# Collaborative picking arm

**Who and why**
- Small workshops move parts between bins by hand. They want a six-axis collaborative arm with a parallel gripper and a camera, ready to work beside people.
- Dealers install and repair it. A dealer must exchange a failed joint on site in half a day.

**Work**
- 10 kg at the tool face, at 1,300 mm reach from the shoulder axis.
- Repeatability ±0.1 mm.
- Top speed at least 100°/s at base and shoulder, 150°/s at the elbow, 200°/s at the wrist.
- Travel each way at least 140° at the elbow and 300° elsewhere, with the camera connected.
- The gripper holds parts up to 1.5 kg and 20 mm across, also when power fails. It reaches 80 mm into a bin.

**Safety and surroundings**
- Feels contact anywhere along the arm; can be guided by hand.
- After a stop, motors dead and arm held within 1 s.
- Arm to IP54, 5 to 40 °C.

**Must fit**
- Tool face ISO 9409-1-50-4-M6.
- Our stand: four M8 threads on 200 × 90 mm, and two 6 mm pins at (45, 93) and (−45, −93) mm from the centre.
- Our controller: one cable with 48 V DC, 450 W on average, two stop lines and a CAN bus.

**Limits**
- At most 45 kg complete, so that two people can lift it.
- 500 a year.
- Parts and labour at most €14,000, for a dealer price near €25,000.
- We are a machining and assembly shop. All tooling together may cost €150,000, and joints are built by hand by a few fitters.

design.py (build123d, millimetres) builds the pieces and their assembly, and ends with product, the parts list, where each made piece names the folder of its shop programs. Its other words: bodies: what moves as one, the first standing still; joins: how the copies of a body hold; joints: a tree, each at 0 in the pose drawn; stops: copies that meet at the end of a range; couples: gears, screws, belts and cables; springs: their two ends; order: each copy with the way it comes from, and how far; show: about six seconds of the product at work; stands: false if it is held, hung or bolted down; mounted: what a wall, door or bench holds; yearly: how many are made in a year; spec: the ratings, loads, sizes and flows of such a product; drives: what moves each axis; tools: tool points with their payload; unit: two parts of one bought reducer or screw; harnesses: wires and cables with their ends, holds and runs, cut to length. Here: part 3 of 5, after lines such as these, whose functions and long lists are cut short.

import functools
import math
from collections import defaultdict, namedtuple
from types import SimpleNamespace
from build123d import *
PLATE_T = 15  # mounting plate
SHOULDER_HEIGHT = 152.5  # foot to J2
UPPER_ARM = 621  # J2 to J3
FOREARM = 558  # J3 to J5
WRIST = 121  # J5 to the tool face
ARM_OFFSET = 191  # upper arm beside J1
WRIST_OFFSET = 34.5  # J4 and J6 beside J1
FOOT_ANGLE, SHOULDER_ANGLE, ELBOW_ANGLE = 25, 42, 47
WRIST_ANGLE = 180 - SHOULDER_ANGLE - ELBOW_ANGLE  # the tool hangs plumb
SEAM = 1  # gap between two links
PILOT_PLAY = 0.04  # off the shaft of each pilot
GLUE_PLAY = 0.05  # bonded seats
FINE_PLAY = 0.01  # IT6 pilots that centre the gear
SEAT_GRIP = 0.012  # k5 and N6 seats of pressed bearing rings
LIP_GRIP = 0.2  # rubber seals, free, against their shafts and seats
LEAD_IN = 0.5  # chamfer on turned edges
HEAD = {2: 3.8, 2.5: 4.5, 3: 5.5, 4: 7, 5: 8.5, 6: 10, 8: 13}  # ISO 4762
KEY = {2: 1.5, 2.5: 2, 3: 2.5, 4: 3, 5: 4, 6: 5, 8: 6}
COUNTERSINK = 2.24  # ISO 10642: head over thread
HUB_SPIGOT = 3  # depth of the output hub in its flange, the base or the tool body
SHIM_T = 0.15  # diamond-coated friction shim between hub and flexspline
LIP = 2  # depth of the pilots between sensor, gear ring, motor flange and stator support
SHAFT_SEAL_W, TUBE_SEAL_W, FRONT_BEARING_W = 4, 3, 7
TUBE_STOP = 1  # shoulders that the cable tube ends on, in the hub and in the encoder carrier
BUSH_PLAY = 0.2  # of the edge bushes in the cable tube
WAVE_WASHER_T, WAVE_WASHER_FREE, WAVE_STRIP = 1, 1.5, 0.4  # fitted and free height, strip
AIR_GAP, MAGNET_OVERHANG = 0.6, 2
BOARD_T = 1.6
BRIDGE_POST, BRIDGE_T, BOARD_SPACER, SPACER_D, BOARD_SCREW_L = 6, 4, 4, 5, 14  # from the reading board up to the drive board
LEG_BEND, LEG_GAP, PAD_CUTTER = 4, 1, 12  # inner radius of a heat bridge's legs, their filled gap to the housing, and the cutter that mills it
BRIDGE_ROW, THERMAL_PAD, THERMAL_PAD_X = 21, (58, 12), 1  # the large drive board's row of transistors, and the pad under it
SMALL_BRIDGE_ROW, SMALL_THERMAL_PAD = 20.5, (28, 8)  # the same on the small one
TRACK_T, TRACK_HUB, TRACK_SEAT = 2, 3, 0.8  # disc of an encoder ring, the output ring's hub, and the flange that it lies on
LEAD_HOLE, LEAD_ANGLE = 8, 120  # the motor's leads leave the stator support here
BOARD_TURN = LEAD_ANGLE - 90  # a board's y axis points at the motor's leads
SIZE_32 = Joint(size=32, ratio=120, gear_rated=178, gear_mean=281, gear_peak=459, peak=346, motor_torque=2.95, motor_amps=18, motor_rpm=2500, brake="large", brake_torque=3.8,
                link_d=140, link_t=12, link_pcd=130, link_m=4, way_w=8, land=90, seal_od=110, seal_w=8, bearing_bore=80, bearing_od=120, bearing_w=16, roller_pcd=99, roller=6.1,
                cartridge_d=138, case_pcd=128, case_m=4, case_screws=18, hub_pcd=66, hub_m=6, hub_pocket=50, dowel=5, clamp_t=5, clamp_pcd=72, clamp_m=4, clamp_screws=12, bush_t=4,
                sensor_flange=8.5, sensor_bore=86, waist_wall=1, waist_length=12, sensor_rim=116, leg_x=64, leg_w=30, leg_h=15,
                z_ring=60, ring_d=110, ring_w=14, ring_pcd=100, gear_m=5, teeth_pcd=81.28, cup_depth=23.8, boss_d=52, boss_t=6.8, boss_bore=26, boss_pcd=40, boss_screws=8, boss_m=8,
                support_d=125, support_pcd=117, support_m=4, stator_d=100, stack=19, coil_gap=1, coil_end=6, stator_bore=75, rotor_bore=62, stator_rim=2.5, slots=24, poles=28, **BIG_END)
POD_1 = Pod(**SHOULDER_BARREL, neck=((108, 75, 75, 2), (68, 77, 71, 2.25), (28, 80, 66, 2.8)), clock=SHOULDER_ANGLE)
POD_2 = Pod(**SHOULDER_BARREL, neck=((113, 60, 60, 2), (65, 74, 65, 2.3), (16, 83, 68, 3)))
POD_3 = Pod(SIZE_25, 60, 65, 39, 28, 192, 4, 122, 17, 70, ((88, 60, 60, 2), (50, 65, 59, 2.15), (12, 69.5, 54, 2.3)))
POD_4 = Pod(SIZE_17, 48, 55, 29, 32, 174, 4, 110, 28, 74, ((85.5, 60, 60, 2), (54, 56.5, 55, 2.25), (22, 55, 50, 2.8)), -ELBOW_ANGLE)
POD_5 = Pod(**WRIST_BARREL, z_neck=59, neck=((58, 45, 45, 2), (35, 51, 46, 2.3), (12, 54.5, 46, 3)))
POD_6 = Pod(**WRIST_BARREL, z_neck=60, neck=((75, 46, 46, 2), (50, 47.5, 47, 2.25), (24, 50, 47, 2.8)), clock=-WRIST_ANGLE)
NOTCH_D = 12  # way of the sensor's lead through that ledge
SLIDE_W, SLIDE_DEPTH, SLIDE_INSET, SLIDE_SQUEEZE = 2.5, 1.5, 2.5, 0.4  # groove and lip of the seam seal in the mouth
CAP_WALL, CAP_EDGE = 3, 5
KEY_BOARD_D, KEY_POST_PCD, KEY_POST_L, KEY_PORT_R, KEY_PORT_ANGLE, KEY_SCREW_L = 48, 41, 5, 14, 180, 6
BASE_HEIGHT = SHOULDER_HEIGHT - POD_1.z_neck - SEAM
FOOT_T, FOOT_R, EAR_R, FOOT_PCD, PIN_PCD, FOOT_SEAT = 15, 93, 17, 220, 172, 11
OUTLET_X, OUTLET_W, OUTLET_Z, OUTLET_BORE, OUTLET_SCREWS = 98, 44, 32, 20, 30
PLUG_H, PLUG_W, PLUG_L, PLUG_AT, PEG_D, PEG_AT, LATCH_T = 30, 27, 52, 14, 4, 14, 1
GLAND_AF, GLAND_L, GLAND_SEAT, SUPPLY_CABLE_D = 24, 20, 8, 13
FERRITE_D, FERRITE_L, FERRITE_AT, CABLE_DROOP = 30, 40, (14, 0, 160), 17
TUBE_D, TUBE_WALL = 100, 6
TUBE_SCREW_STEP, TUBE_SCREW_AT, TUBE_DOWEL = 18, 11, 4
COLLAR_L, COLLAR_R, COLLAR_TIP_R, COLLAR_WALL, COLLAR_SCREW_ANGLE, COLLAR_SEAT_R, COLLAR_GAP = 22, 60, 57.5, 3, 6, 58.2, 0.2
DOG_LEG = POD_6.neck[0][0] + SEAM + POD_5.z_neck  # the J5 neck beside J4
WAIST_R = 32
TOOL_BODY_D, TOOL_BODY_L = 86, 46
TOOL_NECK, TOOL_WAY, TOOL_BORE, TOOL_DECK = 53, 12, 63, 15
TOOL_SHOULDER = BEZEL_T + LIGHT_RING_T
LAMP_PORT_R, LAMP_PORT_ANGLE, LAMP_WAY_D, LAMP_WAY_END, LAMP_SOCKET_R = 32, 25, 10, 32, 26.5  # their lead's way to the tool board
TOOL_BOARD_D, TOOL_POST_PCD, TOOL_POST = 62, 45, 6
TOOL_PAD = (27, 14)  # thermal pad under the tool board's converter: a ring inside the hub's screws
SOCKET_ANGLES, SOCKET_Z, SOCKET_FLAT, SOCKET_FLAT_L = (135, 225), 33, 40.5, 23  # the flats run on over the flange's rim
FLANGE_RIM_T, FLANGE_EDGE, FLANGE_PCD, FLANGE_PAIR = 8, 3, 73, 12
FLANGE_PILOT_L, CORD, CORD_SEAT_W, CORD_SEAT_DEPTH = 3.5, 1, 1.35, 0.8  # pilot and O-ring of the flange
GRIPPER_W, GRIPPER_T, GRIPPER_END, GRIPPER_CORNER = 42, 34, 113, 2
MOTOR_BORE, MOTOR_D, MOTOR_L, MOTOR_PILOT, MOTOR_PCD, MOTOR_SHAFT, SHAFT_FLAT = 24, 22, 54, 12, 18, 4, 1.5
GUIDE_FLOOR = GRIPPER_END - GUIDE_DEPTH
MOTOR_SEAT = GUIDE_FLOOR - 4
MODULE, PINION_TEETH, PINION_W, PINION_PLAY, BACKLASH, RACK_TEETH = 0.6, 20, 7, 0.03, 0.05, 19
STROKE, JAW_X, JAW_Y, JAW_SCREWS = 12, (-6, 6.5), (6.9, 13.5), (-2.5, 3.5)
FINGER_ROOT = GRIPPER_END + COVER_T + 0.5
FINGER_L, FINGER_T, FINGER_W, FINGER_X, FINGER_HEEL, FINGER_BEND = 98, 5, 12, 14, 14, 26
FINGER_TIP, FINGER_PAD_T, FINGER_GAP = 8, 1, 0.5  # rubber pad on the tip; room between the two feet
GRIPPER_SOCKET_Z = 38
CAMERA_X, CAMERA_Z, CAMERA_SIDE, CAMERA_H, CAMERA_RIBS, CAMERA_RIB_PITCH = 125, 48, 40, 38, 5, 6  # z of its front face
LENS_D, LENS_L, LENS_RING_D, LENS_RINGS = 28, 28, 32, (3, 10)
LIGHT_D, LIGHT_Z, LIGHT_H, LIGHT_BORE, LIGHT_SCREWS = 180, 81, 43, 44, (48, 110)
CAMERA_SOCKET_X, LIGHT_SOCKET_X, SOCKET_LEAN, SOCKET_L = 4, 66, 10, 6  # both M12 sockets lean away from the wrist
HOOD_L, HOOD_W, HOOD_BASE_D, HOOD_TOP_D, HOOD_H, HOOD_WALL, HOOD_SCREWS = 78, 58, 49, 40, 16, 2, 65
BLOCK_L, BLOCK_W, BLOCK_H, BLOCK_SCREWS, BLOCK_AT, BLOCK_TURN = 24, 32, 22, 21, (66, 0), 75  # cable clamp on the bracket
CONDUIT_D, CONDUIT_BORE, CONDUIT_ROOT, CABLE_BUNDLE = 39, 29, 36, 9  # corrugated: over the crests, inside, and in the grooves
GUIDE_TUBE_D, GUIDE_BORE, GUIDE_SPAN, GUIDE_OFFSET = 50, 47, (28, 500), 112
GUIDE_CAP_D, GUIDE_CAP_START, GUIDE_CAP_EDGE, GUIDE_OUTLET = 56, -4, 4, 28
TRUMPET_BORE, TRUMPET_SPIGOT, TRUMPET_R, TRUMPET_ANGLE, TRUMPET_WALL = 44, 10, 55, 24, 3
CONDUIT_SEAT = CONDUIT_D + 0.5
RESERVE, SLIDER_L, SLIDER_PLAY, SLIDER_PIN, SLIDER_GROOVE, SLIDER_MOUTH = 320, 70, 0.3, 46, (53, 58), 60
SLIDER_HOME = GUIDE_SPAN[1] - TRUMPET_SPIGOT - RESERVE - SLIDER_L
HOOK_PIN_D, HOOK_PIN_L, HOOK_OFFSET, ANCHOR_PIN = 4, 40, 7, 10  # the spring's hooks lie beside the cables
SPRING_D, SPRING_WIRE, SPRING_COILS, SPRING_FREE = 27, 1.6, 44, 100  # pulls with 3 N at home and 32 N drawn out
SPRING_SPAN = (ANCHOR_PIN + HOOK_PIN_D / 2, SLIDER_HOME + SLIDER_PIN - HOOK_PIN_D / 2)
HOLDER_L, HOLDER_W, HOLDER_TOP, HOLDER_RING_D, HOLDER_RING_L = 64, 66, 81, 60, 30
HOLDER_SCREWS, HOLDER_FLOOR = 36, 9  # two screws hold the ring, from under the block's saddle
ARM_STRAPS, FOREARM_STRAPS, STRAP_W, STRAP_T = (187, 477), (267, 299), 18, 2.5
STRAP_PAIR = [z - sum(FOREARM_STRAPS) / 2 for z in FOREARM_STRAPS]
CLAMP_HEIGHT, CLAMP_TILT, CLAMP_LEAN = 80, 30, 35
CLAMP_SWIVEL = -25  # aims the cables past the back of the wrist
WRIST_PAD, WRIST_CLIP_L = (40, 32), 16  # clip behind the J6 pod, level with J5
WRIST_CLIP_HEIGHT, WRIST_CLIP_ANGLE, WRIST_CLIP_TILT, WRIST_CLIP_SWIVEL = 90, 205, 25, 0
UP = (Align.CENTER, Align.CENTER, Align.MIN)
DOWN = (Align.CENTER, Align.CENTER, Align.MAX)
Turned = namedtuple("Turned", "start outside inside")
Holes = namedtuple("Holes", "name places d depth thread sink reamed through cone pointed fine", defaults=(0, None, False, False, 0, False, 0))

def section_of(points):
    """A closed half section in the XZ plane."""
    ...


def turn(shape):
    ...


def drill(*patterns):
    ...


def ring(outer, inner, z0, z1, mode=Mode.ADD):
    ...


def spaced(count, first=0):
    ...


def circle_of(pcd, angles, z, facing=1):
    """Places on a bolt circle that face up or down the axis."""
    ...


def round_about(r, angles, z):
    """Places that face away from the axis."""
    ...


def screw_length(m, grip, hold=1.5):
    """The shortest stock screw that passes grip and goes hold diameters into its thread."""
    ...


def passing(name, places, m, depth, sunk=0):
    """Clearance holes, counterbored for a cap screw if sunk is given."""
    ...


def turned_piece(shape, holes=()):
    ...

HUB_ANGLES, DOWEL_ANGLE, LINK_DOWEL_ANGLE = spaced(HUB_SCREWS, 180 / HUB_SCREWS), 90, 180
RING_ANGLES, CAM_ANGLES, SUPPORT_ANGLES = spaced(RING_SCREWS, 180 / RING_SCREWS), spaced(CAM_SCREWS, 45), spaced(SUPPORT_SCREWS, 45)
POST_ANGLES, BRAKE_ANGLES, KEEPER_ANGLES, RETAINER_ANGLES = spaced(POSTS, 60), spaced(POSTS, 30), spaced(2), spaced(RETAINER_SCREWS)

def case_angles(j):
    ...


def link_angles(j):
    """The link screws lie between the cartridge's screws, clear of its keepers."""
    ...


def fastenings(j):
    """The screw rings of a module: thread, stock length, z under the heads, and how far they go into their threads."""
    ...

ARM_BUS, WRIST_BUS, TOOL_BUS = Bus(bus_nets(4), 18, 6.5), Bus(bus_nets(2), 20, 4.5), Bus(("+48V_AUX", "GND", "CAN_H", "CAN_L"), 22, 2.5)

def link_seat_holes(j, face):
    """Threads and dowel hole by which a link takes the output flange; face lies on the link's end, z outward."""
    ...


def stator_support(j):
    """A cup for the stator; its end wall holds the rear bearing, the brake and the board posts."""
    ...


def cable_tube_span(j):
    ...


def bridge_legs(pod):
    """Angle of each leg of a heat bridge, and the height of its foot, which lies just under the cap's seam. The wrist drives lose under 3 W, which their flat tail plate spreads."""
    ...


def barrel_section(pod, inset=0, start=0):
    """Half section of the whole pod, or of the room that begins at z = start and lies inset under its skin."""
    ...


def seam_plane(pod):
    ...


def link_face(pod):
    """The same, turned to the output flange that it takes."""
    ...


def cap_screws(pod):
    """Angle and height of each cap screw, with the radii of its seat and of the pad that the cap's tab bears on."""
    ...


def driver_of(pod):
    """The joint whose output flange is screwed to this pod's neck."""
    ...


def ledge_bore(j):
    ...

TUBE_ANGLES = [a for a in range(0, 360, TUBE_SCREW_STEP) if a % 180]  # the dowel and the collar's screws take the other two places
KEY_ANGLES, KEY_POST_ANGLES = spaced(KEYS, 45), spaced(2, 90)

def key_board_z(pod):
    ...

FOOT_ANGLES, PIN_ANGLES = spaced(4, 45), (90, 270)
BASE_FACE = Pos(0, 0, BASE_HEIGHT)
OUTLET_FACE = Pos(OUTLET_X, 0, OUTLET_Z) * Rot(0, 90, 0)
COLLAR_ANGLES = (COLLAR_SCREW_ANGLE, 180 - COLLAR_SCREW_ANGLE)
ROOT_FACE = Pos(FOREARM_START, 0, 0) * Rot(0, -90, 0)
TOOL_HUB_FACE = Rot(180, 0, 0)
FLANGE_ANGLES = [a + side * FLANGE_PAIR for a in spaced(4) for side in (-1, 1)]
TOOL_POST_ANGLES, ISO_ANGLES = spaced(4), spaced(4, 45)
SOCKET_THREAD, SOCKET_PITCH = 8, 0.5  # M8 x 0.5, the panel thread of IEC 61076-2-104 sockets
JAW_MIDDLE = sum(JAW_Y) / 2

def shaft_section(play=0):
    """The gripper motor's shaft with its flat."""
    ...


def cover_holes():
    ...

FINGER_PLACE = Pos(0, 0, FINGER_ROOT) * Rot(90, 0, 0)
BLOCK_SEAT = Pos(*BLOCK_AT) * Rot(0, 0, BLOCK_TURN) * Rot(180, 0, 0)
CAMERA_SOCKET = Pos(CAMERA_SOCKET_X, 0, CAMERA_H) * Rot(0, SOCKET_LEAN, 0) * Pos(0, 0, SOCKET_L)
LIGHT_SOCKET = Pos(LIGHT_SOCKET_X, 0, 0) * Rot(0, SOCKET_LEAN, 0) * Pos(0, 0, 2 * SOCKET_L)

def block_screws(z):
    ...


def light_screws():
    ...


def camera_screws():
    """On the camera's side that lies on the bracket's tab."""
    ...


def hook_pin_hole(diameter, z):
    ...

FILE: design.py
def guide_end_cap():
    """Anchors the spring; its long spigot is bonded into the guide, and is the slider's lower stop."""
    shape = Turned(GUIDE_CAP_START, [(GUIDE_OUTLET + 12, GUIDE_CAP_START + 2), (GUIDE_CAP_D, GUIDE_SPAN[0]), (GUIDE_BORE - 2 * GLUE_PLAY, SLIDER_HOME)],
                   [(GUIDE_OUTLET, ANCHOR_PIN - HOOK_PIN_D), (CONDUIT_ROOT, SLIDER_HOME)])
    return shape, [hook_pin_hole(GUIDE_CAP_D, ANCHOR_PIN)]


def make_guide_end_cap():
    shape, holes = guide_end_cap()
    with BuildPart() as end:
        turn(shape)
        with BuildSketch(Plane.XZ), Locations((GUIDE_CAP_D / 2 - GUIDE_CAP_EDGE, shape.outside[0][1] + GUIDE_CAP_EDGE)):  # the head's rounded edge
            Rectangle(2 * GUIDE_CAP_EDGE, 2 * GUIDE_CAP_EDGE, align=(Align.MIN, Align.MAX))
            Circle(GUIDE_CAP_EDGE, mode=Mode.SUBTRACT)
        revolve(axis=Axis.Z, mode=Mode.SUBTRACT)
        drill(*holes)
    return end.part


def conduit_slider():
    outside = GUIDE_BORE - SLIDER_PLAY
    return Turned(0, [(outside, SLIDER_L)], [(CONDUIT_ROOT, SLIDER_MOUTH), (CONDUIT_SEAT, SLIDER_L)]), [hook_pin_hole(outside, SLIDER_PIN)]


def make_conduit_slider():
    """The conduit's last crest is slit, and springs into the groove behind the sleeve's rib."""
    shape, holes = conduit_slider()
    with BuildPart() as slider:
        turn(shape)
        ring(CONDUIT_SEAT, CONDUIT_BORE, *SLIDER_GROOVE, Mode.SUBTRACT)
        drill(*holes)
    return slider.part


def make_return_spring():
    return plain_ring(SPRING_D, SPRING_D - 2 * SPRING_WIRE, SPRING_SPAN[1] - SPRING_SPAN[0])


# ================================================================ bought parts of the joints
def roller_ring(j, outer):
    """One ring of a crossed roller bearing; the rollers are a ridge on the inner one."""
    p, h, c, w = j.roller_pcd / 2, j.roller * 0.707, j.bearing_w / 2, j.bearing_w
    r, edge = (j.bearing_od / 2, -LEAD_IN) if outer else (j.bearing_bore / 2, LEAD_IN)
    track = [(p + 0.25, w), (p + 0.25, c + h), (p + 0.25 + h, c), (p + 0.25, c - h), (p + 0.25, 0)] if outer else \
            [(p - 0.25, w), (p - 0.25, c + h), (p + 0.15, c + h), (p + 0.15 + h, c), (p + 0.15, c - h), (p - 0.25, c - h), (p - 0.25, 0)]
    with BuildPart() as race:
        revolve(section_of([(r + edge, 0), (r, LEAD_IN), (r, w - LEAD_IN), (r + edge, w), *track]), axis=Axis.Z)
    return race.part


def ball_ring(bore, od, width, outer):
    """One ring of a ball bearing; the balls are a ridge on the outer one."""
    r, p, c = (od if outer else bore) / 2, round(bore + 0.32 * (od - bore), 1) / 2 + 0.05 * outer, width / 2
    with BuildPart() as race:
        revolve(section_of([(r, 0), (r, width), (p, width), (p, c + 1), (p - 0.6, c + 1), (p - 0.6, c - 1), (p, c - 1), (p, 0)]), axis=Axis.Z)
        chamfer([e for e in race.edges().filter_by(GeomType.CIRCLE) if abs(e.radius - r) < 0.01], 0.3)
    return race.part


def lip_seal(shaft, od, width):
    a, b, t = shaft / 2, (od + LIP_GRIP) / 2, min(1, (od - shaft) / 7)
    with BuildPart() as seal:
        revolve(section_of([(a + t, 0), (b, 0), (b, width), (b - t, width), (b - t, 1.2), (a + 1.8 * t, 1.2), (a + t, width - 0.8), (a - LIP_GRIP, width - 1), (a - LIP_GRIP, width - 1.6)]), axis=Axis.Z)
    return seal.part


def plain_ring(od, bore, height):
    with BuildPart() as piece:
        ring(od, bore, 0, height)
    return piece.part


def seam_seal(pod):
    """Drawn free: its back is wedged in the mouth's groove, and its thin lip wipes the next link too lightly to disturb the torque sensor."""
    r, half, tip = pod.mouth - SLIDE_INSET, (SLIDE_W + LIP_GRIP) / 2, -SEAM - SLIDE_SQUEEZE
    with BuildPart() as seal:
        revolve(section_of([(r - half, SLIDE_DEPTH), (r - half, 0), (r - 0.1, tip), (r + 0.3, tip), (r - half + 0.7, 0), (r + half, 0), (r + half, SLIDE_DEPTH)]), axis=Axis.Z)
    return seal.part


def wave_washer(j):
    """Three waves, drawn free; it presses on the rear bearing's outer ring."""
    rise, level = (WAVE_WASHER_FREE - WAVE_STRIP) / 2, (WAVE_WASHER_T - WAVE_STRIP) / 2
    rims = [Edge.make_spline([(Rot(0, 0, a) * Pos(d / 2, 0, level + rise * math.cos(math.radians(3 * a)))).position for a in spaced(24)], periodic=True, parameters=list(range(25)))
            for d in (j.rear_bearing[1] - 0.4, j.rear_bearing[1] - 5)]
    with BuildPart() as washer:
        add(Solid.extrude(Face.make_surface_from_curves(*rims), (0, 0, WAVE_STRIP)))
    return washer.part


def circular_spline(j):
    """The fine teeth are drawn as smooth faces."""
    return turned_piece(Turned(j.z_ring, [(j.ring_d - FINE_PLAY, j.z_flange)], [(1.002 * j.teeth_pcd, j.z_flange)]),
                        [passing("screws", circle_of(j.ring_pcd, RING_ANGLES, j.z_flange), j.gear_m, j.ring_w)])


def flexspline(j):
    r, t, b, low = 0.4965 * j.teeth_pcd, 0.012 * j.teeth_pcd, j.boss_d / 2, j.z_cup
    with BuildPart() as cup:
        revolve(section_of([(j.boss_bore / 2, low), (b, low), (b, low + t / 2), (r - 4 * t, low + t / 2), (r - t / 2, low + 4 * t), (r - t / 2, j.z_ring - t), (r, j.z_ring), (r, j.z_flange),
                            (r - 1.5 * t, j.z_flange), (r - 1.5 * t, low + 4.5 * t), (r - 4.5 * t, low + 1.5 * t), (b, low + 1.5 * t), (b, low + j.boss_t), (j.boss_bore / 2, low + j.boss_t)]), axis=Axis.Z)
        drill(passing("screws", circle_of(j.boss_pcd, spaced(j.boss_screws), low + j.boss_t), j.boss_m, j.boss_t))
    return cup.part


def friction_shim(j):
    with BuildPart() as shim:
        ring(j.boss_d, j.boss_bore + 0.2, j.z_cup - SHIM_T, j.z_cup)
        drill(passing("screws", circle_of(j.boss_pcd, spaced(j.boss_screws), j.z_cup), j.boss_m, SHIM_T))
    return shim.part


def wave_generator(j):
    """Hollow oval cam with its thin ball bearing; drawn round."""
    ball, mid, top = 0.07 * j.teeth_pcd, 0.82 * j.teeth_pcd, j.z_shaft + LIP
    with BuildPart() as cam:
        turn(Turned(j.z_ring, [(0.954 * j.teeth_pcd, top)], [(j.shaft_bore, j.z_shaft), (j.journal + SEAT_GRIP + FINE_PLAY, top)]))
        ring(mid + 0.8 * ball, mid - 0.8 * ball, top - ball / 2, top, Mode.SUBTRACT)
        drill(passing("screws", circle_of(j.cam_pcd, CAM_ANGLES, j.z_ring, -1), 3, j.z_shaft - j.z_ring))
    return cam.part

def stator_stack(j):
    with BuildPart() as stack:
        with BuildSketch(Plane.XY.offset(j.z_stack)):
            Circle(j.stator_d / 2)
            Circle(j.stator_bore / 2, mode=Mode.SUBTRACT)
            with PolarLocations(j.stator_bore / 2, j.slots):
                Rectangle(2.4, 1.2, mode=Mode.SUBTRACT)
        extrude(amount=j.stack)
    return stack.part


def stator_windings(j):
    outer, inner = j.stator_d - 2 * j.stator_rim, j.stator_bore + 2.6
    with BuildPart() as coils:
        for z in (j.z_stack - j.coil_end, j.z_stack + j.stack):
            turn(Turned(z, [(outer, z + j.coil_end)], [(inner, z + j.coil_end)]))
        with Locations((0, 0, j.z_stack - j.coil_end), (0, 0, j.z_stack + j.stack + j.coil_end)), PolarLocations((outer + inner) / 4, j.slots, 180 / j.slots):
            Box((outer - inner) / 2 + 2, 1, 1.5 * j.coil_end, mode=Mode.SUBTRACT)
    return coils.part


def magnet_rotor(j):
    outer = j.stator_bore / 2 - AIR_GAP
    with BuildPart() as rotor:
        with BuildSketch(Plane.XY.offset(j.z_stack - MAGNET_OVERHANG)):
            Circle(outer)
            Circle(j.rotor_bore / 2, mode=Mode.SUBTRACT)
            with PolarLocations(outer, j.poles):
                Rectangle(outer - j.rotor_bore / 2, 0.5, mode=Mode.SUBTRACT)
        extrude(amount=j.stack + 2 * MAGNET_OVERHANG)
    return rotor.part


def brake_body(j):
    """Magnet, three spacers and the end plate; drawn released."""
    magnet = j.brake_t - 7
    with BuildPart() as body:
        ring(j.brake_d, j.brake_shaft + 3, 0, magnet)
        ring(j.brake_d, j.brake_shaft + 5, j.brake_t - 2, j.brake_t)
        with Locations(*circle_of(j.brake_pcd, [a + 60 for a in BRAKE_ANGLES], magnet)):
            Cylinder(2, 5, align=UP)
        drill(passing("screws", circle_of(j.brake_pcd, BRAKE_ANGLES, j.brake_t), 3, j.brake_t, 7))
    return body.part


def brake_armature(j):
    with BuildPart() as plate:
        ring(j.brake_d, j.brake_shaft + 3, j.brake_t - 7, j.brake_t - 5)
        drill(Holes("spacers", circle_of(j.brake_pcd, [a + 60 for a in BRAKE_ANGLES], j.brake_t - 5), 4.1, 2), Holes("screw heads", circle_of(j.brake_pcd, BRAKE_ANGLES, j.brake_t - 5), 6, 2))
    return plate.part


def brake_disc(j):
    with BuildPart() as disc:
        with BuildSketch(Plane.XY.offset(j.brake_t - 4.9)):
            Circle(j.brake_pcd / 2 - 3.2)
        extrude(amount=2.8)
        with BuildSketch():
            Circle(j.brake_shaft / 2 + 0.05)
            Rectangle(j.brake_d, j.flats, mode=Mode.INTERSECT)
        extrude(amount=j.brake_t, mode=Mode.SUBTRACT)
    return disc.part


def motor_track(j):
    """The motor's encoder ring faces the underside of the reading board."""
    return turned_piece(Turned(j.z_brake + j.brake_t - 1 - j.z_track, [(j.brake_shaft + 3, -TRACK_T), (j.track_d, 0)], [(j.shaft_end, 0)]))


def output_track(j):
    """The output's encoder ring faces the two readers on top of the reading board."""
    return turned_piece(Turned(0, [(j.track_d, TRACK_T), (j.track_bore + 4, TRACK_HUB)], [(j.track_bore, TRACK_HUB)]))


def gap_filler(j):
    """Leads the heat of gear, motor and brake from the sensor's rim into the housing, past the gauges; it is too soft to carry torque."""
    with BuildPart() as filler:
        ring(ledge_bore(j), j.sensor_rim, j.z_shoulder + j.waist_length + LEAD_IN, j.z_collar - LEAD_IN)
        with Locations((ledge_bore(j) / 2, 0, 0)):
            Box(NOTCH_D, NOTCH_D + 2, j.z_collar, align=UP, mode=Mode.SUBTRACT)
    return filler.part


def leg_filler(j):
    """The same compound between a leg of the heat bridge and its pad."""
    with BuildPart() as filler:
        Box(LEG_GAP, j.leg_w, j.leg_h, align=(Align.MIN, Align.CENTER, Align.MIN))
    return filler.part


def make_thermal_pad_tool():
    """Drawn as squeezed between the tool body's deck and the board."""
    with BuildPart() as pad:
        ring(*TOOL_PAD, 0, TOOL_POST)
    return pad.part


def thermal_pad(size):
    """Drawn as squeezed between the heat bridge or tail plate and the vias under the transistors."""
    with BuildPart() as pad:
        Box(*size, BOARD_SPACER, align=UP)
    return pad.part


def gauge_band(j):
    """Two full bridges of shear gauges and their amplifiers on a foil."""
    with BuildPart() as band:
        ring(j.waist_d + 0.8, j.waist_d + GLUE_PLAY, j.z_shoulder + 1, j.z_shoulder + j.waist_length - 1)
        with Locations(*round_about(j.waist_d / 2 + 0.1, [0], j.z_waist)):
            Box(7, 10, 1.4, align=UP)
    return band.part


def grommet(hole, bore):
    with BuildPart() as rubber:
        revolve(section_of([(bore / 2, -1.2), (hole / 2 + 1, -1.2), (hole / 2 + 1, 0), (hole / 2, 0), (hole / 2, BOARD_T), (hole / 2 + 1, BOARD_T),
                            (hole / 2 + 1, BOARD_T + 1.2), (bore / 2, BOARD_T + 1.2)]), axis=Axis.Z)
    return rubber.part


def edge_bush(j):
    """Keeps the wires off the edges at both ends of the cable tube."""
    return turned_piece(Turned(-1, [(j.tube_d - BUSH_PLAY, 0), (j.tube_d - 2 * j.tube_wall - BUSH_PLAY, 8)], [(j.tube_d - 2 * j.tube_wall - 1.5, 8)]))


def make_lead_bush():
    """Lines the hole by which the motor's leads leave the stator support."""
    return turned_piece(Turned(-2.5, [(LEAD_HOLE - 2 * GLUE_PLAY, 0), (LEAD_HOLE + 1.5, 0.6)], [(LEAD_HOLE - 1, 0.6)]))


# ================================================================ standard parts
def key_socket(z, size, depth):
    with BuildSketch(Plane.XY.offset(z)) as socket:
        RegularPolygon(size / 2, 6, major_radius=False)
    extrude(socket.sketch, amount=-depth, mode=Mode.SUBTRACT)


def cap_screw(m, length):
    """ISO 4762."""
    with BuildPart() as screw:
        Cylinder(HEAD[m] / 2, m, align=UP)
        Cylinder(m / 2, length, align=DOWN)
        key_socket(m, KEY[m], 0.55 * m)
    return screw.part


def sunk_screw(m, length):
    """ISO 10642."""
    with BuildPart() as screw:
        Cone(m / 2, COUNTERSINK * m / 2, (COUNTERSINK - 1) * m / 2, align=DOWN)
        Cylinder(m / 2, length, align=DOWN)
        key_socket(0, {2: 1.3, 2.5: 1.5, 3: 2, 4: 2.5, 5: 3}[m], 0.44 * m)
    return screw.part


def make_nut():
    """ISO 4032 M4."""
    with BuildPart() as nut:
        with BuildSketch():
            RegularPolygon(3.5, 6, major_radius=False)
            Circle(2, mode=Mode.SUBTRACT)
        extrude(amount=3.2)
    return nut.part


def make_board_screw():
    with BuildPart() as screw:
        Cylinder(2.05, 1.8, align=UP)
        Cylinder(1.1, KEY_SCREW_L, align=DOWN)
    return screw.part


def dowel(diameter, length):
    """ISO 2338 m6, pressed in or captive between two blind holes; drawn at its nominal size."""
    return turned_piece(Turned(0, [(diameter, length)], [(0, length)]))


def standoff(length):
    with BuildPart() as post:
        with BuildSketch():
            RegularPolygon(2.5, 6, major_radius=False, rotation=30)
        extrude(amount=length)
        Cylinder(1.5, 6, align=DOWN)
        drill(Holes("thread", [Pos(0, 0, length)], 3, min(6, length - 0.5)))
    return post.part


# ================================================================ other bought units
def panel_socket():
    """M8 socket: its shoulder lies on z = 0."""
    with BuildPart() as socket:
        with BuildSketch():
            RegularPolygon(5.5, 6, major_radius=False)
        extrude(amount=3)
        Cylinder(SOCKET_THREAD / 2, 6, align=DOWN)
        Cylinder(4.5, 9, align=UP)
        drill(Holes("mouth", [Pos(0, 0, 9)], 7, 5))
    return socket.part


def make_socket_cap():
    """A hollow plug that closes the spare tool socket."""
    return turned_piece(Turned(-4, [(7 + 2 * LIP_GRIP, 0), (9, 1.5)], [(5, 0), (0, 1.5)]))


def make_flange_o_ring():
    with BuildPart() as seal:
        Torus((TOOL_BORE + CORD) / 2, CORD / 2)
    return seal.part


LATCH_PIVOT, LATCH_PEG = (Pos(0, 0, z) * Rot(0, 90, 0) for z in (10, PLUG_AT + PEG_AT))


def make_base_socket():
    with BuildPart() as socket:
        with BuildSketch():
            RectangleRounded(28, OUTLET_W - 4, 5)
        extrude(amount=4)
        with BuildSketch():
            RectangleRounded(26, 23, 3)
        extrude(amount=22)
        with Locations(LATCH_PIVOT):
            Cylinder(PEG_D / 2, PLUG_H + 4 * LATCH_T)
        drill(passing("screws", circle_of(OUTLET_SCREWS, (90, 270), 4), 3, 4))
    return socket.part


def make_base_plug():
    with BuildPart() as hood:
        with BuildSketch():
            RectangleRounded(PLUG_H, PLUG_W, 4)
        extrude(amount=PLUG_L)
        fillet(hood.edges().group_by(Axis.Z)[-1], 1.5)
        with Locations(Pos(0, 0, -PLUG_AT) * LATCH_PEG):
            Cylinder(PEG_D / 2, PLUG_H + 4 * LATCH_T)
        with BuildSketch():
            RectangleRounded(26, 23, 3)
        extrude(amount=8, mode=Mode.SUBTRACT)
        drill(Holes("gland thread", [Pos(0, 0, PLUG_L)], 20, GLAND_SEAT))
    return hood.part


def make_plug_latch():
    """A stirrup of strip that turns on the socket's pivots and snaps over the hood's pegs."""
    first, last = LATCH_PIVOT.position.Z - PEG_D, LATCH_PEG.position.Z + PEG_D
    with BuildPart() as latch:
        with BuildSketch(Plane.YZ) as cheek:
            Polygon((-PEG_D, first), (PEG_D, first), (PLUG_W / 2 + 2 * LATCH_T, last - 12), (PLUG_W / 2 + 2 * LATCH_T, last), (-PEG_D, last), align=None)
            fillet(cheek.vertices().group_by(Axis.X)[0], 3)
        extrude(amount=PLUG_H / 2 + LATCH_T, both=True)
        Box(PLUG_H, PLUG_W + 2 * LATCH_T, last, align=UP, mode=Mode.SUBTRACT)
        with Locations(LATCH_PIVOT, LATCH_PEG):
            Cylinder(PEG_D / 2, 2 * PLUG_H, mode=Mode.SUBTRACT)
    return latch.part


def make_cable_gland():
    """M20 x 1.5: body hexagon and domed nut."""
    with BuildPart() as gland:
        Cylinder(GLAND_AF / 2 - 1, GLAND_L, align=UP)
        fillet(gland.edges().group_by(Axis.Z)[-1], 3.5)
        for z, height in ((0, 4), (7, 8)):
            with BuildSketch(Plane.XY.offset(z)):
                RegularPolygon(GLAND_AF / 2, 6, major_radius=False)
            extrude(amount=height)
        Cylinder(10, 6, align=DOWN)
        Cylinder(SUPPLY_CABLE_D / 2, 2 * GLAND_L, mode=Mode.SUBTRACT)
    return gland.part


def make_cable_ferrite():
    """Two half cores in a hinged case, whose seams show on both sides."""
    with BuildPart() as ferrite:
        Cylinder(FERRITE_D / 2, FERRITE_L)
        fillet(ferrite.edges().filter_by(GeomType.CIRCLE), 2)
        with PolarLocations(FERRITE_D / 2, 2, 90):
            Box(2, 0.6, FERRITE_L, mode=Mode.SUBTRACT)
        Cylinder(SUPPLY_CABLE_D / 2, FERRITE_L, mode=Mode.SUBTRACT)
    return ferrite.part


def make_gripper_motor():
    with BuildPart() as motor:
        Cylinder(MOTOR_D / 2, MOTOR_L, align=DOWN)
        Cylinder(MOTOR_PILOT / 2 - PILOT_PLAY, 2, align=UP)
        drill(Holes("shaft", [Pos(0, 0, 2)], MOTOR_SHAFT + 0.06, 12), Holes("threads", circle_of(MOTOR_PCD, (0, 180), 0), 2, 5))
    return motor.part


def make_gripper_motor_shaft():
    with BuildPart() as shaft:
        with Locations((0, 0, -9.9)):
            Cylinder(MOTOR_SHAFT / 2, GRIPPER_END - 0.3 - PINION_W - MOTOR_SEAT + 9.9, align=UP)
        extrude(shaft_section(), amount=GRIPPER_END - 0.5 - MOTOR_SEAT)
    return shaft.part


def make_camera():
    """A ribbed body with its socket, and the lens with rings for focus and iris."""
    threads = Holes("threads", camera_screws(), 3, 6)
    with BuildPart() as camera:
        Box(CAMERA_SIDE, CAMERA_SIDE, CAMERA_H, align=UP)
        chamfer(camera.edges().filter_by(Axis.Z), 3)
        chamfer(camera.edges().group_by(Axis.Z)[-1], 1.5)
        with Locations(*[p for k in range(1, CAMERA_RIBS + 1) for p in round_about(CAMERA_SIDE / 2, (0, 90, 270), k * CAMERA_RIB_PITCH)]):
            Box(CAMERA_RIB_PITCH / 2, CAMERA_SIDE, 4, mode=Mode.SUBTRACT)
        Cylinder(LENS_D / 2, LENS_L, align=DOWN)
        with Locations(*[(0, 0, -z) for z in LENS_RINGS]):
            Cylinder(LENS_RING_D / 2, 5, align=DOWN)
        with Locations(CAMERA_SOCKET):
            Cylinder(6, 2 * SOCKET_L, align=DOWN)
        drill(threads, Holes("front glass", circle_of(0, [0], -LENS_L, -1), LENS_D - 4, 2))
    return camera.part


def make_ring_light():
    threads = [Holes("bracket threads", light_screws(), 4, 10), Holes("hood threads", circle_of(HOOD_SCREWS, (0, 180), 0), 3, 8)]
    with BuildPart() as light:
        revolve(section_of([(LIGHT_BORE / 2, 0), (LIGHT_D / 2 - 12, 0), (LIGHT_D / 2, -12), (LIGHT_D / 2, -LIGHT_H), (LIGHT_D / 2 - 6, -LIGHT_H), (LIGHT_BORE / 2, -14)]), axis=Axis.Z)
        with Locations(LIGHT_SOCKET):
            Cylinder(6, 3 * SOCKET_L, align=DOWN)
        drill(*threads)
    return light.part


def make_cable_block():
    """Two halves, drawn shut round the cables, which run along x."""
    with BuildPart() as block:
        Box(BLOCK_L, BLOCK_W, BLOCK_H, align=UP)
        chamfer(block.edges().filter_by(Axis.Y).group_by(Axis.Z)[-1], 5)
        with Locations((0, 0, BLOCK_H / 2)):
            Cylinder(CABLE_BUNDLE / 2, BLOCK_L, rotation=(0, 90, 0), mode=Mode.SUBTRACT)
            with GridLocations(0, BLOCK_W, 1, 2):
                Box(BLOCK_L, 3, 1, mode=Mode.SUBTRACT)
        drill(passing("screws", block_screws(BLOCK_H), 4, BLOCK_H))
    return block.part


def holder_screws(x):
    return [Pos(x, side * HOLDER_SCREWS / 2, 0) * Rot(0, -90, 0) for side in (-1, 1)]


def make_arm_holder_block():
    """A block on the upper arm, which runs along z; the strap passes through its foot, under a pocket in each side."""
    height = TUBE_D / 2 - 3
    with BuildPart() as block:
        with Locations((HOLDER_TOP, 0, 0)):
            Box(height, HOLDER_W, HOLDER_L, align=(Align.MAX, Align.CENTER, Align.CENTER))
        chamfer(block.edges().filter_by(Axis.Z).group_by(Axis.X)[-1], 8)
        fillet(block.edges().filter_by(Plane.XY), 3)
        Cylinder(TUBE_D / 2, HOLDER_L, mode=Mode.SUBTRACT)
        Cylinder(TUBE_D / 2 + STRAP_T, STRAP_W, mode=Mode.SUBTRACT)
        with BuildSketch(Plane.XZ.offset(HOLDER_W / 2), Plane.XZ.offset(-HOLDER_W / 2)), Locations((TUBE_D / 2, 0)):
            RectangleRounded(30, STRAP_W + 8, 4)
        extrude(amount=10, both=True, mode=Mode.SUBTRACT)
        drill(passing("ring screws", holder_screws(HOLDER_TOP - height), 4, height, height - HOLDER_FLOOR))
    return block.part


def make_arm_holder_clamp():
    """The block's ring, drawn shut round the guide, with the lugs of its hinge and its latch."""
    with BuildPart() as clamp:
        with BuildSketch(), Locations((GUIDE_OFFSET, 0)):
            Circle(HOLDER_RING_D / 2)
            Rectangle(GUIDE_OFFSET - HOLDER_TOP, GUIDE_TUBE_D, align=(Align.MAX, Align.CENTER))
            RectangleRounded(16, HOLDER_RING_D + 14, 3)
            Circle(GUIDE_TUBE_D / 2, mode=Mode.SUBTRACT)
            with GridLocations(0, HOLDER_RING_D + 14, 1, 2):
                Rectangle(1, 14, mode=Mode.SUBTRACT)
        extrude(amount=HOLDER_RING_L / 2, both=True)
        drill(Holes("ring screws", holder_screws(HOLDER_TOP), 4, 9, 9))
    return clamp.part


def make_guide_trumpet():
    """The guide's flared mouth; its spigot is the slider's upper stop."""
    bore, spigot = TRUMPET_BORE / 2, (GUIDE_BORE + PILOT_PLAY) / 2
    with BuildPart() as trumpet:
        with BuildSketch(Plane.XZ):
            with BuildLine():
                inner, outer = (CenterArc((bore + TRUMPET_R, 0), r, 180, -TRUMPET_ANGLE, mode=Mode.PRIVATE) for r in (TRUMPET_R, TRUMPET_R - TRUMPET_WALL))
                add([inner, outer])
                Line(inner @ 1, outer @ 1)
                Polyline(inner @ 0, (bore + 0.5, -TRUMPET_SPIGOT), (spigot, -TRUMPET_SPIGOT), (spigot, 0), outer @ 0)
            make_face()
        revolve(axis=Axis.Z)
    return trumpet.part


def make_forearm_conduit_holder():
    """Saddle with strap channels, swivel and clamp ring; the forearm runs along z and the ring stands toward +x."""
    radius, bore = WAIST_R + 0.4, CONDUIT_SEAT
    with BuildPart() as holder:
        with Locations((radius + 14, 0, 0)):
            Box(24, 40, 62, align=(Align.MAX, Align.CENTER, Align.CENTER))
        fillet(holder.faces().sort_by(Axis.X)[-1].edges(), 5)
        Cylinder(radius, 62, mode=Mode.SUBTRACT)
        with Locations(*[(0, 0, z) for z in STRAP_PAIR]):
            Cylinder(radius + STRAP_T, STRAP_W, mode=Mode.SUBTRACT)
        with Locations(Pos(radius + 13, 0, 0) * Rot(0, 90, 0)):
            Cone(18, 13, CLAMP_HEIGHT - radius - 13 - bore / 2 + 2, align=UP)
        with Locations(Pos(CLAMP_HEIGHT, 0, 0) * Rot(CLAMP_SWIVEL, -CLAMP_TILT, 0)):
            Cylinder(bore / 2 + 5.5, 28)
            Cylinder(bore / 2, 90, mode=Mode.SUBTRACT)
            with Locations((0, 0, 14)):  # the conduit ends here, in a nose that lets the cables out
                Cone(bore / 2 + 3, CABLE_BUNDLE + 2, 28, align=UP)
                Cone(bore / 2 - 1, CABLE_BUNDLE, 28, align=UP, mode=Mode.SUBTRACT)
    return holder.part


WRIST_CLIP_RING = Pos(WRIST_CLIP_HEIGHT, 0, POD_6.z_neck) * Rot(WRIST_CLIP_SWIVEL, WRIST_CLIP_TILT, 0)


def make_wrist_cable_clip():
    """A pad that lies on the J6 pod, a post and a ring with rounded mouths."""
    barrel = barrel_section(POD_6)
    with BuildPart() as eye:
        ring(2 * CABLE_BUNDLE, CABLE_BUNDLE, -WRIST_CLIP_L / 2, WRIST_CLIP_L / 2)
        fillet(eye.edges().filter_by(GeomType.CIRCLE), 2)
    with BuildPart() as clip:
        with Locations((0, 0, POD_6.z_neck)):
            Cylinder(POD_6.radius + 3, WRIST_PAD[1], rotation=(0, 0, 180))
            Box(WRIST_CLIP_HEIGHT, *WRIST_PAD, align=(Align.MIN, Align.CENTER, Align.CENTER), mode=Mode.INTERSECT)
            Cone(14, 5, WRIST_CLIP_HEIGHT - CABLE_BUNDLE / 2, rotation=(0, 90, 0), align=UP)
        with Locations(WRIST_CLIP_RING):
            Cylinder(CABLE_BUNDLE / 2 + 1, 3 * WRIST_CLIP_L, mode=Mode.SUBTRACT)
            add(eye.part)
        revolve(barrel.rotate(Axis.Z, 180), axis=Axis.Z, mode=Mode.SUBTRACT)
    return clip.part


# ================================================================ where everything stands
def frame(origin, z, x):
    return Location(Plane(origin, x_dir=x, z_dir=z))


def point(place, x=0, y=0, z=0):
    return [round(v, 4) for v in (place * Pos(x, y, z)).position]


def direction(place, x=0, y=0, z=1):
    return [round(v, 7) for v in (place * Pos(x, y, z)).position - place.position]


STAND = Rot(0, 0, FOOT_ANGLE)
FOOT = STAND * Pos(0, 0, PLATE_T)
ARM = Pos(0, 0, PLATE_T + SHOULDER_HEIGHT) * Rot(0, -SHOULDER_ANGLE, 0)
ELBOW = ARM * Pos(0, -WRIST_OFFSET, UPPER_ARM) * Rot(0, -ELBOW_ANGLE, 0)
HAND = ELBOW * Pos(0, 0, FOREARM) * Rot(0, -WRIST_ANGLE, 0)
ARM_LINE = ARM * Pos(0, -ARM_OFFSET, 0)
TUBE = ARM_LINE * Pos(0, 0, POD_2.neck[0][0])
FOREARM_PLACE = ELBOW * frame((0, 0, 0), (0, -1, 0), (0, 0, 1))
TOOL_BODY = HAND * Pos(0, 0, POD_6.z_neck + SEAM)
TOOL = HAND * Pos(0, 0, WRIST)
MOUTHS = (frame((0, 0, PLATE_T + BASE_HEIGHT + SEAM), (0, 0, 1), (0, -1, 0)),
          ARM_LINE * frame((0, POD_2.z_neck, 0), (0, -1, 0), (0, 0, 1)),
          ARM_LINE * frame((0, POD_3.z_neck, UPPER_ARM), (0, -1, 0), (0, 0, -1)),
          ELBOW * frame((0, 0, POD_4.z_neck), (0, 0, -1), (0, -1, 0)),
          ELBOW * frame((0, POD_5.z_neck - DOG_LEG, FOREARM), (0, -1, 0), (0, 0, -1)),
          HAND * frame((0, 0, POD_6.z_neck), (0, 0, -1), (0, -1, 0)))

# An axis: its pod, the link that carries the pod, the link and face that its output is screwed to, range, speed, angle as drawn, and the bus in its bore.
Drive = namedtuple("Drive", "name pod cap mouth link hub_link hub_face travel speed angle bus")
DRIVES = (Drive("J1", POD_1, "Shoulder", MOUTHS[0], "shoulder", "base", FOOT * BASE_FACE, 360, 120, -FOOT_ANGLE, ARM_BUS),
          Drive("J2", POD_2, "Shoulder", MOUTHS[1], "upper arm", "shoulder", MOUTHS[0] * link_face(POD_1), 360, 120, SHOULDER_ANGLE, ARM_BUS),
          Drive("J3", POD_3, "Elbow", MOUTHS[2], "upper arm", "elbow", MOUTHS[3] * link_face(POD_4), 160, 180, ELBOW_ANGLE, WRIST_BUS),  # for the conduit's sake the controller holds J3 to 140 and J4 to 300
          Drive("J4", POD_4, "Roll", MOUTHS[3], "elbow", "forearm", FOREARM_PLACE * ROOT_FACE, 360, 225, 0, WRIST_BUS),
          Drive("J5", POD_5, "Wrist", MOUTHS[4], "forearm", "wrist", MOUTHS[5] * link_face(POD_6), 360, 225, WRIST_ANGLE, WRIST_BUS),
          Drive("J6", POD_6, "Wrist", MOUTHS[5], "wrist", "hand", TOOL_BODY * TOOL_HUB_FACE, 360, 225, 0, TOOL_BUS))
GROMMETS = {("large", ARM_BUS): "large", ("large", WRIST_BUS): "elbow", ("small", WRIST_BUS): "small", ("small", TOOL_BUS): "tool"}
LINKS = ("base", "shoulder", "upper arm", "elbow", "forearm", "wrist", "hand")
PLACES, BODIES, JOINS, ORDER = defaultdict(list), defaultdict(list, {link: [] for link in LINKS}), [], []
FLIP = Rot(180, 0, 0)


def fit(piece, body, place, *joins):
    """Places one copy on a body, joins it to (copy, how) pairs, and gives its name."""
    PLACES[piece].append(place)
    BODIES[body].append(name := f"{piece}-{len(PLACES[piece])}")
    JOINS.extend([name, other, how] for other, how in joins)
    return name


def put(place, travel, *copies):
    """A step in which copies come in from +z of place."""
    return {"put": list(copies), "from": direction(place), "travel": travel}


def aside(name, *steps):
    ORDER.append({"group": name, "steps": list(steps)})
    return "@" + name


def screws(m, length, body, origin, places, kind="Cap screw", clear=5):
    """Steps that drive a set of screws, one for each direction."""
    steps = {}
    for place in places:
        step = steps.setdefault(tuple(round(v, 3) + 0 for v in direction(origin * place)), put(origin * place, length + clear))
        step["put"].append(fit(f"{kind} M{m}x{length}", body, origin * place))
    return list(steps.values())


def link_dowel(j, body, face, casting):
    place = face * link_seat_holes(j, Pos())[1].places[0]
    return put(place, 20, fit(f"Dowel {j.link_m}x{2 * j.link_m}", body, place * Pos(0, 0, -j.link_m - 0.8), (casting, "press")))


def build_pod(drive):
    """Housing with its bearing cartridge: seal, roller bearing, hub, clamp ring, torque sensor and cable tube."""
    j, here, out, link, fix = drive.pod.joint, drive.mouth, drive.hub_face * Pos(0, 0, SEAM), drive.link, fastenings(drive.pod.joint)
    named = COPIES[drive.name]
    named.housing = fit(f"{drive.name} housing", link, here)
    case, sensor = fit(f"Bearing case {j.size}", link, here), fit(f"Torque sensor {j.size}", link, here)
    named.gauges = fit(f"Gauge bridge {j.size}", link, here, (sensor, "glue"))
    hub = fit(f"Output hub {j.size}", drive.hub_link, out)
    named.tube = fit(f"Cable tube {j.size}", drive.hub_link, out, (hub, "glue"))
    pin = fit(f"Dowel {j.dowel}x{2 * j.dowel}", drive.hub_link, out * circle_of(j.hub_pcd, [DOWEL_ANGLE], j.z_hub - j.dowel)[0], (hub, "press"))
    cartridge = aside(
        f"{drive.name} cartridge", {"put": [case]},
        put(here * FLIP, 15, fit(f"Output seal {j.size}", link, here, (case, "press"))),
        put(here, 30, fit(f"Roller bearing outer ring {j.size}", link, here * Pos(0, 0, j.z_bearing)),
            fit(f"Roller bearing inner ring {j.size}", drive.hub_link, out * Pos(0, 0, j.z_bearing), (hub, "press"))),
        put(here * FLIP, 55, hub), put(here * FLIP, 12, pin), put(here, 25, fit(f"Clamp ring {j.size}", drive.hub_link, out)),
        *screws(j.clamp_m, fix.clamp.length, drive.hub_link, out, circle_of(j.clamp_pcd, spaced(j.clamp_screws), fix.clamp.z)),
        put(here, 25, sensor), *screws(3, fix.keeper.length, link, here, circle_of(j.case_pcd, KEEPER_ANGLES, fix.keeper.z, -1)), {"put": [named.gauges], "in_place": "wound"},
        put(here, 50, named.tube), put(here * FLIP, 35, fit(f"Edge bush {j.end}", drive.hub_link, out * Pos(0, 0, j.z_pocket), (named.tube, "glue"))))
    return [{"put": [named.housing]}, *([link_dowel(driver_of(drive.pod), link, here * link_face(drive.pod), named.housing)] if drive.pod.clock is not None else []),
            put(here * FLIP, 180, cartridge), *screws(j.case_m, fix.case.length, link, here, circle_of(j.case_pcd, case_angles(j), fix.case.z, -1)),
            {"put": [fit(f"Gap filler {j.size}", link, here, (named.housing, "glue"))], "in_place": "poured"},
            put(here * FLIP, 12, fit(f"Seam seal {2 * drive.pod.mouth}", link, here, (named.housing, "press")))]


def build_drive(drive):
    """What goes in through the open pod: gear, motor and brake."""
    j, here, out, link, fix = drive.pod.joint, drive.mouth, drive.hub_face * Pos(0, 0, SEAM), drive.link, fastenings(drive.pod.joint)
    named, rotor, deep = COPIES[drive.name], f"{drive.name} rotor", 150
    at = lambda z: here * Pos(0, 0, z)
    named.flexspline = fit(f"Flexspline {j.size}", drive.hub_link, out)
    steps = [put(here, deep, copy) for copy in (fit(f"Friction shim {j.size}", drive.hub_link, out), named.flexspline, fit(f"Cup bush {j.size}", drive.hub_link, out))]
    steps += screws(j.boss_m, fix.cup.length, drive.hub_link, out, circle_of(j.boss_pcd, spaced(j.boss_screws), fix.cup.z))
    steps.append(put(here, deep, fit(f"Circular spline {j.size}", link, here)))

    flange, shaft = fit(f"Motor flange {j.size}", link, here), fit(f"Rotor shaft {j.size}", rotor, here)
    named.cam, named.rotor = fit(f"Wave generator {j.size}", rotor, here), fit(f"Motor rotor {j.stator_d}", rotor, here, (shaft, "glue"))
    front = at(j.z_support - FRONT_BEARING_W)
    steps.append(put(here, deep, aside(
        f"{drive.name} rotor group", {"put": [flange]},
        put(here, 20, fit(f"Shaft seal {j.end}", link, front * Pos(0, 0, -0.3) * FLIP, (flange, "press"))),
        put(here, 15, fit(f"Front bearing outer ring {j.end}", link, front, (flange, "press")), fit(f"Front bearing inner ring {j.end}", rotor, front, (shaft, "press"))),
        put(here, 10, fit(f"Bearing retainer {j.end}", link, at(j.z_support))),
        *screws(j.retainer_m, fix.retainer.length, link, here, circle_of(j.retainer_pcd, RETAINER_ANGLES, fix.retainer.z), "Sunk screw"),
        put(here, 25, shaft), put(here * FLIP, 12, fit(f"Seal sleeve {j.end}", rotor, at(j.z_shaft + LIP), (shaft, "press"))), put(here, 70, named.rotor),
        put(here, 45, fit(f"Rear bearing outer ring {j.end}", link, at(j.z_end_wall)), fit(f"Rear bearing inner ring {j.end}", rotor, at(j.z_end_wall), (shaft, "press"))),
        put(here * FLIP, 10, fit(f"Tube seal {j.end}", rotor, at(j.z_shaft + TUBE_SEAL_W + LEAD_IN) * FLIP, (shaft, "press"))),
        put(here * FLIP, 10, named.cam), *screws(3, fix.cam.length, rotor, here, circle_of(j.cam_pcd, CAM_ANGLES, fix.cam.z, -1)))))
    steps += screws(j.gear_m, fix.ring.length, link, here, circle_of(j.ring_pcd, RING_ANGLES, fix.ring.z))

    support = fit(f"Stator support {j.size}", link, here)
    named.stator, named.windings = fit(f"Motor stator {j.stator_d}", link, here, (support, "glue")), fit(f"Motor windings {j.stator_d}", link, here)
    washer = fit(f"Wave washer {j.end}", link, at(j.z_end_wall + j.rear_bearing[2]))  # a dab of grease keeps it in its pocket
    lead_hole = here * stator_support(j)[1][-1].places[0]
    steps.append(put(here, deep, aside(f"{drive.name} stator group", {"put": [support]}, put(lead_hole, 8, fit("Lead bush", link, lead_hole, (support, "glue"))),
                                       put(here * FLIP, 50, washer), put(here * FLIP, 40, named.stator, named.windings))))
    steps += screws(j.support_m, fix.support.length, link, here, circle_of(j.support_pcd, SUPPORT_ANGLES, fix.support.z))

    named.brake = fit(f"Brake body {j.brake}", link, at(j.z_brake))
    return [*steps, put(here, 60, named.brake, fit(f"Brake armature {j.brake}", link, at(j.z_brake)), fit(f"Brake disc {j.brake}", rotor, at(j.z_brake))),
            *screws(3, fix.brake.length, link, here, circle_of(j.brake_pcd, BRAKE_ANGLES, fix.brake.z)),
            put(here, 40, fit(f"Motor encoder ring {j.end}", rotor, at(j.z_track), (shaft, "glue")))]


def build_boards(drive):
    """The stack on the three posts: reading board, output encoder with its bearing, bridge plate and drive board."""
    j, here, out, link, named = drive.pod.joint, drive.mouth, drive.hub_face * Pos(0, 0, SEAM), drive.link, COPIES[drive.name]
    at, on_posts = lambda z: here * Pos(0, 0, z), lambda piece, z: [fit(piece, link, here * p) for p in circle_of(j.post_pcd, POST_ANGLES, z)]
    named.posts = on_posts(f"Standoff M3x{j.post}", j.z_brake)
    named.reader, named.board = fit(f"Reading board {j.end}", link, at(j.z_reader) * Rot(0, 0, BOARD_TURN)), fit(f"Drive board {j.end}", link, at(j.z_driver) * Rot(0, 0, BOARD_TURN))
    named.grommet = fit(f"Grommet {GROMMETS[j.end, drive.bus]}", link, at(j.z_driver), (named.board, "snap"))
    track, legs = out * Pos(0, 0, j.z_output_track), bridge_legs(drive.pod)
    carrier, plate = fit(f"Encoder carrier {j.end}", drive.hub_link, track, (named.tube, "glue")), fit(f"{'Heat bridge' if legs else 'Tail plate'} {j.size}", link, at(j.z_bridge))
    encoder = aside(f"{drive.name} output encoder", {"put": [carrier]}, put(here, 15, fit(f"Output encoder ring {j.end}", drive.hub_link, track, (carrier, "glue"))),
                    put(here, 10, fit(f"Tail bearing outer ring {j.end}", link, at(j.z_bridge)),
                        fit(f"Tail bearing inner ring {j.end}", drive.hub_link, out * Pos(0, 0, j.z_bridge), (carrier, "press"))),
                    put(here, 12, fit(f"Edge bush {j.end}", drive.hub_link, out * Pos(0, 0, cable_tube_span(j)[1] + TUBE_STOP) * FLIP, (carrier, "glue"))))
    steps = [put(here, 60, *named.posts), put(here, 40, named.reader), put(here, 40, encoder), put(here, 40, *on_posts(f"Standoff M3x{BRIDGE_POST}", j.z_reader + BOARD_T)), put(here, 70, plate)]
    if legs:
        steps += [{"put": [fit(f"Leg filler {j.size}", link, here * Rot(0, 0, angle) * Pos(j.leg_x, 0, foot), (named.housing, "glue")) for angle, foot in legs], "in_place": "poured"},
                  put(here, 20, fit("Thermal pad", link, at(j.z_bridge + BRIDGE_T) * Rot(0, 0, BOARD_TURN) * Pos(THERMAL_PAD_X, BRIDGE_ROW), (plate, "glue")))]
    else:
        steps.append(put(here, 20, fit("Thermal pad small", link, at(j.z_bridge + BRIDGE_T) * Rot(0, 0, BOARD_TURN) * Pos(0, SMALL_BRIDGE_ROW), (plate, "glue"))))
    return [*steps, put(here, 20, *on_posts("Board spacer", j.z_bridge + BRIDGE_T)), put(here, 40, named.board),
            *screws(3, BOARD_SCREW_L, link, here, circle_of(j.post_pcd, POST_ANGLES, j.z_driver + BOARD_T)), put(here, 20, named.grommet)]


def build_joint(drive, output=None):
    """A whole joint, which is wired, run in and calibrated on the bench. J1 takes the base on its hub, J6 the tool end, and the others an output flange."""
    j, out, steps = drive.pod.joint, drive.hub_face * Pos(0, 0, SEAM), [*build_pod(drive), *build_drive(drive), *build_boards(drive)]
    deck, thick, rest = output() if output else (fit(f"Output flange {j.size}", drive.hub_link, out), j.link_t, [])
    return aside(f"{drive.name} joint", *steps, put(out * FLIP, 20, deck),
                 *screws(j.hub_m, screw_length(j.hub_m, thick - HUB_SPIGOT, 1.3), drive.hub_link, out, circle_of(j.hub_pcd, HUB_ANGLES, -SEAM - thick, -1)), *rest)


def couple_up(drive, step):
    """Brings a joint and its link together, and drives the link screws down their ways with a long hex key."""
    j, fix = drive.pod.joint, fastenings(drive.pod.joint).link
    ORDER.extend([step, *screws(fix.m, fix.length, drive.hub_link, drive.mouth, circle_of(j.link_pcd, link_angles(j), fix.z), clear=drive.pod.length)])

def close_pod(drive):
    pod, here, link = drive.pod, drive.mouth, drive.link
    lid = fit("Button cap" if pod == POD_6 else f"{drive.cap} cap", link, here)
    ORDER.append(put(here, 110, fit(f"{drive.cap} gasket", link, here * seam_plane(pod).location, (COPIES[drive.name].housing, "glue"))))
    if pod == POD_6:
        under = key_board_z(pod) - BOARD_T
        lid = aside("button cap", {"put": [lid]}, put(here * FLIP, 100, fit("Button pad", link, here * Pos(0, 0, pod.length - CAP_WALL))),
                    put(here * FLIP, 100, fit("Button board", link, here * Pos(0, 0, under))),
                    put(here * FLIP, 12, *[fit("Board screw", link, here * p) for p in circle_of(KEY_POST_PCD, KEY_POST_ANGLES, under, -1)]))
    ORDER.append(put(here, 110, lid))
    for s in cap_screws(pod):
        place = here * round_about(s.seat, [s.angle], s.z)[0]
        ORDER.append(put(place, 15, fit("Cover screw", link, place)))


def base_end():
    return fit("Base", "base", FOOT), SIZE_32.link_t, [put(OUTLET, 10, fit("Base socket", "base", OUTLET)), *screws(3, 10, "base", OUTLET, circle_of(OUTLET_SCREWS, (90, 270), 4))]


def build_base():
    plate = fit("Mounting plate", "base", STAND)
    ORDER.extend([{"put": [plate]}, put(STAND, 15, *[fit("Dowel 5x10", "base", FOOT * p, (plate, "press")) for p in circle_of(PIN_PCD, PIN_ANGLES, -5)])])
    ORDER.append(put(FOOT, 20, build_joint(DRIVES[0], base_end)))
    for place in circle_of(FOOT_PCD, FOOT_ANGLES, FOOT_SEAT):
        ORDER.extend(screws(8, 25, "base", FOOT, [place]))


def build_tube_end(end, pin, casting):
    place = TUBE * end
    ORDER.append(put(TUBE * pin, 12, fit(f"Dowel {TUBE_DOWEL}x{2 * TUBE_DOWEL}", "upper arm", TUBE * pin * Pos(0, 0, -2 * TUBE_DOWEL - 1), (casting, "press"))))
    ORDER.extend(screws(5, 12, "upper arm", place, round_about(TUBE_D / 2 - 0.2, TUBE_ANGLES, TUBE_SCREW_AT), "Sunk screw"))
    for half in (place, place * Rot(0, 0, 180)):
        ORDER.append(put(half * Rot(-90, 0, 0), 70, fit("Collar half", "upper arm", half * Pos(0, 0, COLLAR_GAP))))
        ORDER.extend(screws(3, 12, "upper arm", half, round_about(COLLAR_SEAT_R, COLLAR_ANGLES, TUBE_SCREW_AT), "Sunk screw"))


TOOL_BOARD = TOOL_BODY * Pos(0, 0, TOOL_DECK + TOOL_POST)
LAMP_BOARD = TOOL_BODY * Rot(0, 0, LAMP_PORT_ANGLE) * Pos(0, 0, TOOL_SHOULDER) * FLIP
TOOL_SOCKETS = [TOOL_BODY * p for p in round_about(SOCKET_FLAT, SOCKET_ANGLES, SOCKET_Z)]
GRIPPER_SOCKET = TOOL * round_about(GRIPPER_W / 2, [180], GRIPPER_SOCKET_Z)[0]
OUTLET = FOOT * OUTLET_FACE
FERRITE = OUTLET * Pos(FERRITE_AT) * Rot(0, CABLE_DROOP, 0)
LIGHT = TOOL * Pos(CAMERA_X, 0, LIGHT_Z) * FLIP
CAMERA = TOOL * Pos(CAMERA_X, 0, CAMERA_Z) * FLIP
BLOCK = TOOL * BLOCK_SEAT
GUIDE = ARM_LINE * Pos(GUIDE_OFFSET, 0, 0)
SLIDER = GUIDE * Pos(0, 0, SLIDER_HOME)
WRIST_BACK = MOUTHS[5] * Rot(0, 0, WRIST_CLIP_ANGLE)
FOREARM_HOLDER = ELBOW * Pos(0, 0, sum(FOREARM_STRAPS) / 2) * Rot(0, 0, CLAMP_LEAN)
CLAMP = FOREARM_HOLDER * Pos(CLAMP_HEIGHT, 0, 0) * Rot(CLAMP_SWIVEL, -CLAMP_TILT, 0)


def tool_end():
    body, flange = fit("Tool body", "hand", TOOL_BODY), TOOL_BODY * Pos(0, 0, TOOL_BODY_L)
    lamps, window = fit("Lamp board", "hand", LAMP_BOARD, (body, "glue")), fit("Light ring", "hand", TOOL_BODY, (body, "glue"))  # the board's adhesive film insulates it
    lit = aside("tool body", {"put": [body]}, *[put(TOOL * FLIP, 15, copy) for copy in (lamps, window, fit("Light bezel", "hand", TOOL_BODY, (body, "glue"), (window, "glue")))])
    return lit, TOOL_DECK, [
        put(TOOL, 50, *[fit(f"Standoff M3x{TOOL_POST}", "hand", TOOL_BODY * p) for p in circle_of(TOOL_POST_PCD, TOOL_POST_ANGLES, TOOL_DECK)]),
        put(TOOL, 50, fit("Thermal pad tool", "hand", TOOL_BODY * Pos(0, 0, TOOL_DECK), (body, "glue"))),
        put(TOOL, 40, fit("Tool board", "hand", TOOL_BOARD)), *screws(3, 6, "hand", TOOL_BOARD, circle_of(TOOL_POST_PCD, TOOL_POST_ANGLES, BOARD_T)),
        put(TOOL, 30, fit("Grommet tool", "hand", TOOL_BOARD, ("Tool board-1", "snap"))), *[put(place, 12, fit("M8 socket", "hand", place)) for place in TOOL_SOCKETS],
        put(TOOL_SOCKETS[1], 8, fit("Socket cap", "hand", TOOL_SOCKETS[1] * Pos(0, 0, 9), ("M8 socket-2", "press"))),
        put(TOOL, 10, fit("Flange O-ring", "hand", flange * Pos(0, 0, -CORD_SEAT_DEPTH / 2))),
        put(TOOL, 15, fit("Tool flange", "hand", flange)), *screws(4, 10, "hand", flange, circle_of(FLANGE_PCD, FLANGE_ANGLES, FLANGE_RIM_T - 5))]


def build_finger(body, place):
    finger, tip = fit("Finger", body, place * FINGER_PLACE), place * Pos(FINGER_PAD_T, 0, FINGER_ROOT + FINGER_L - FINGER_TIP / 2) * Rot(0, -90, 0)
    return aside(f"finger of {body}", {"put": [finger]}, put(tip, 10, fit("Finger pad", body, tip, (finger, "glue"))))


def build_gripper():
    seat, cover, sides = TOOL * Pos(0, 0, MOTOR_SEAT), TOOL * Pos(0, 0, GRIPPER_END), (("jaw a", TOOL), ("jaw b", TOOL * Rot(0, 0, 180)))
    shaft = fit("Gripper motor shaft", "pinion", seat)
    return aside(
        "gripper", {"put": [fit("Gripper body", "hand", TOOL)]}, put(TOOL * FLIP, 110, fit("Gripper motor", "hand", seat), shaft),
        *screws(2, 8, "hand", TOOL, circle_of(MOTOR_PCD, (0, 180), GUIDE_FLOOR)),
        put(TOOL, 15, fit("Gripper pinion", "pinion", cover * Pos(0, 0, -0.3 - PINION_W), (shaft, "glue"))),
        put(TOOL, 15, *[fit("Gripper jaw", body, place) for body, place in sides]),
        put(TOOL, 10, fit("Gripper cover", "hand", cover)), *screws(3, 8, "hand", cover, cover_holes()[0].places, "Sunk screw"),
        *[step for body, place in sides for step in (put(place * Rot(0, 90, 0), 30, build_finger(body, place)),
                                                     *screws(2.5, 10, body, place, [Pos(x, JAW_MIDDLE, FINGER_ROOT + FINGER_T - 0.05) for x in JAW_SCREWS], "Sunk screw"))],
        put(GRIPPER_SOCKET, 12, fit("M8 socket", "hand", GRIPPER_SOCKET)))
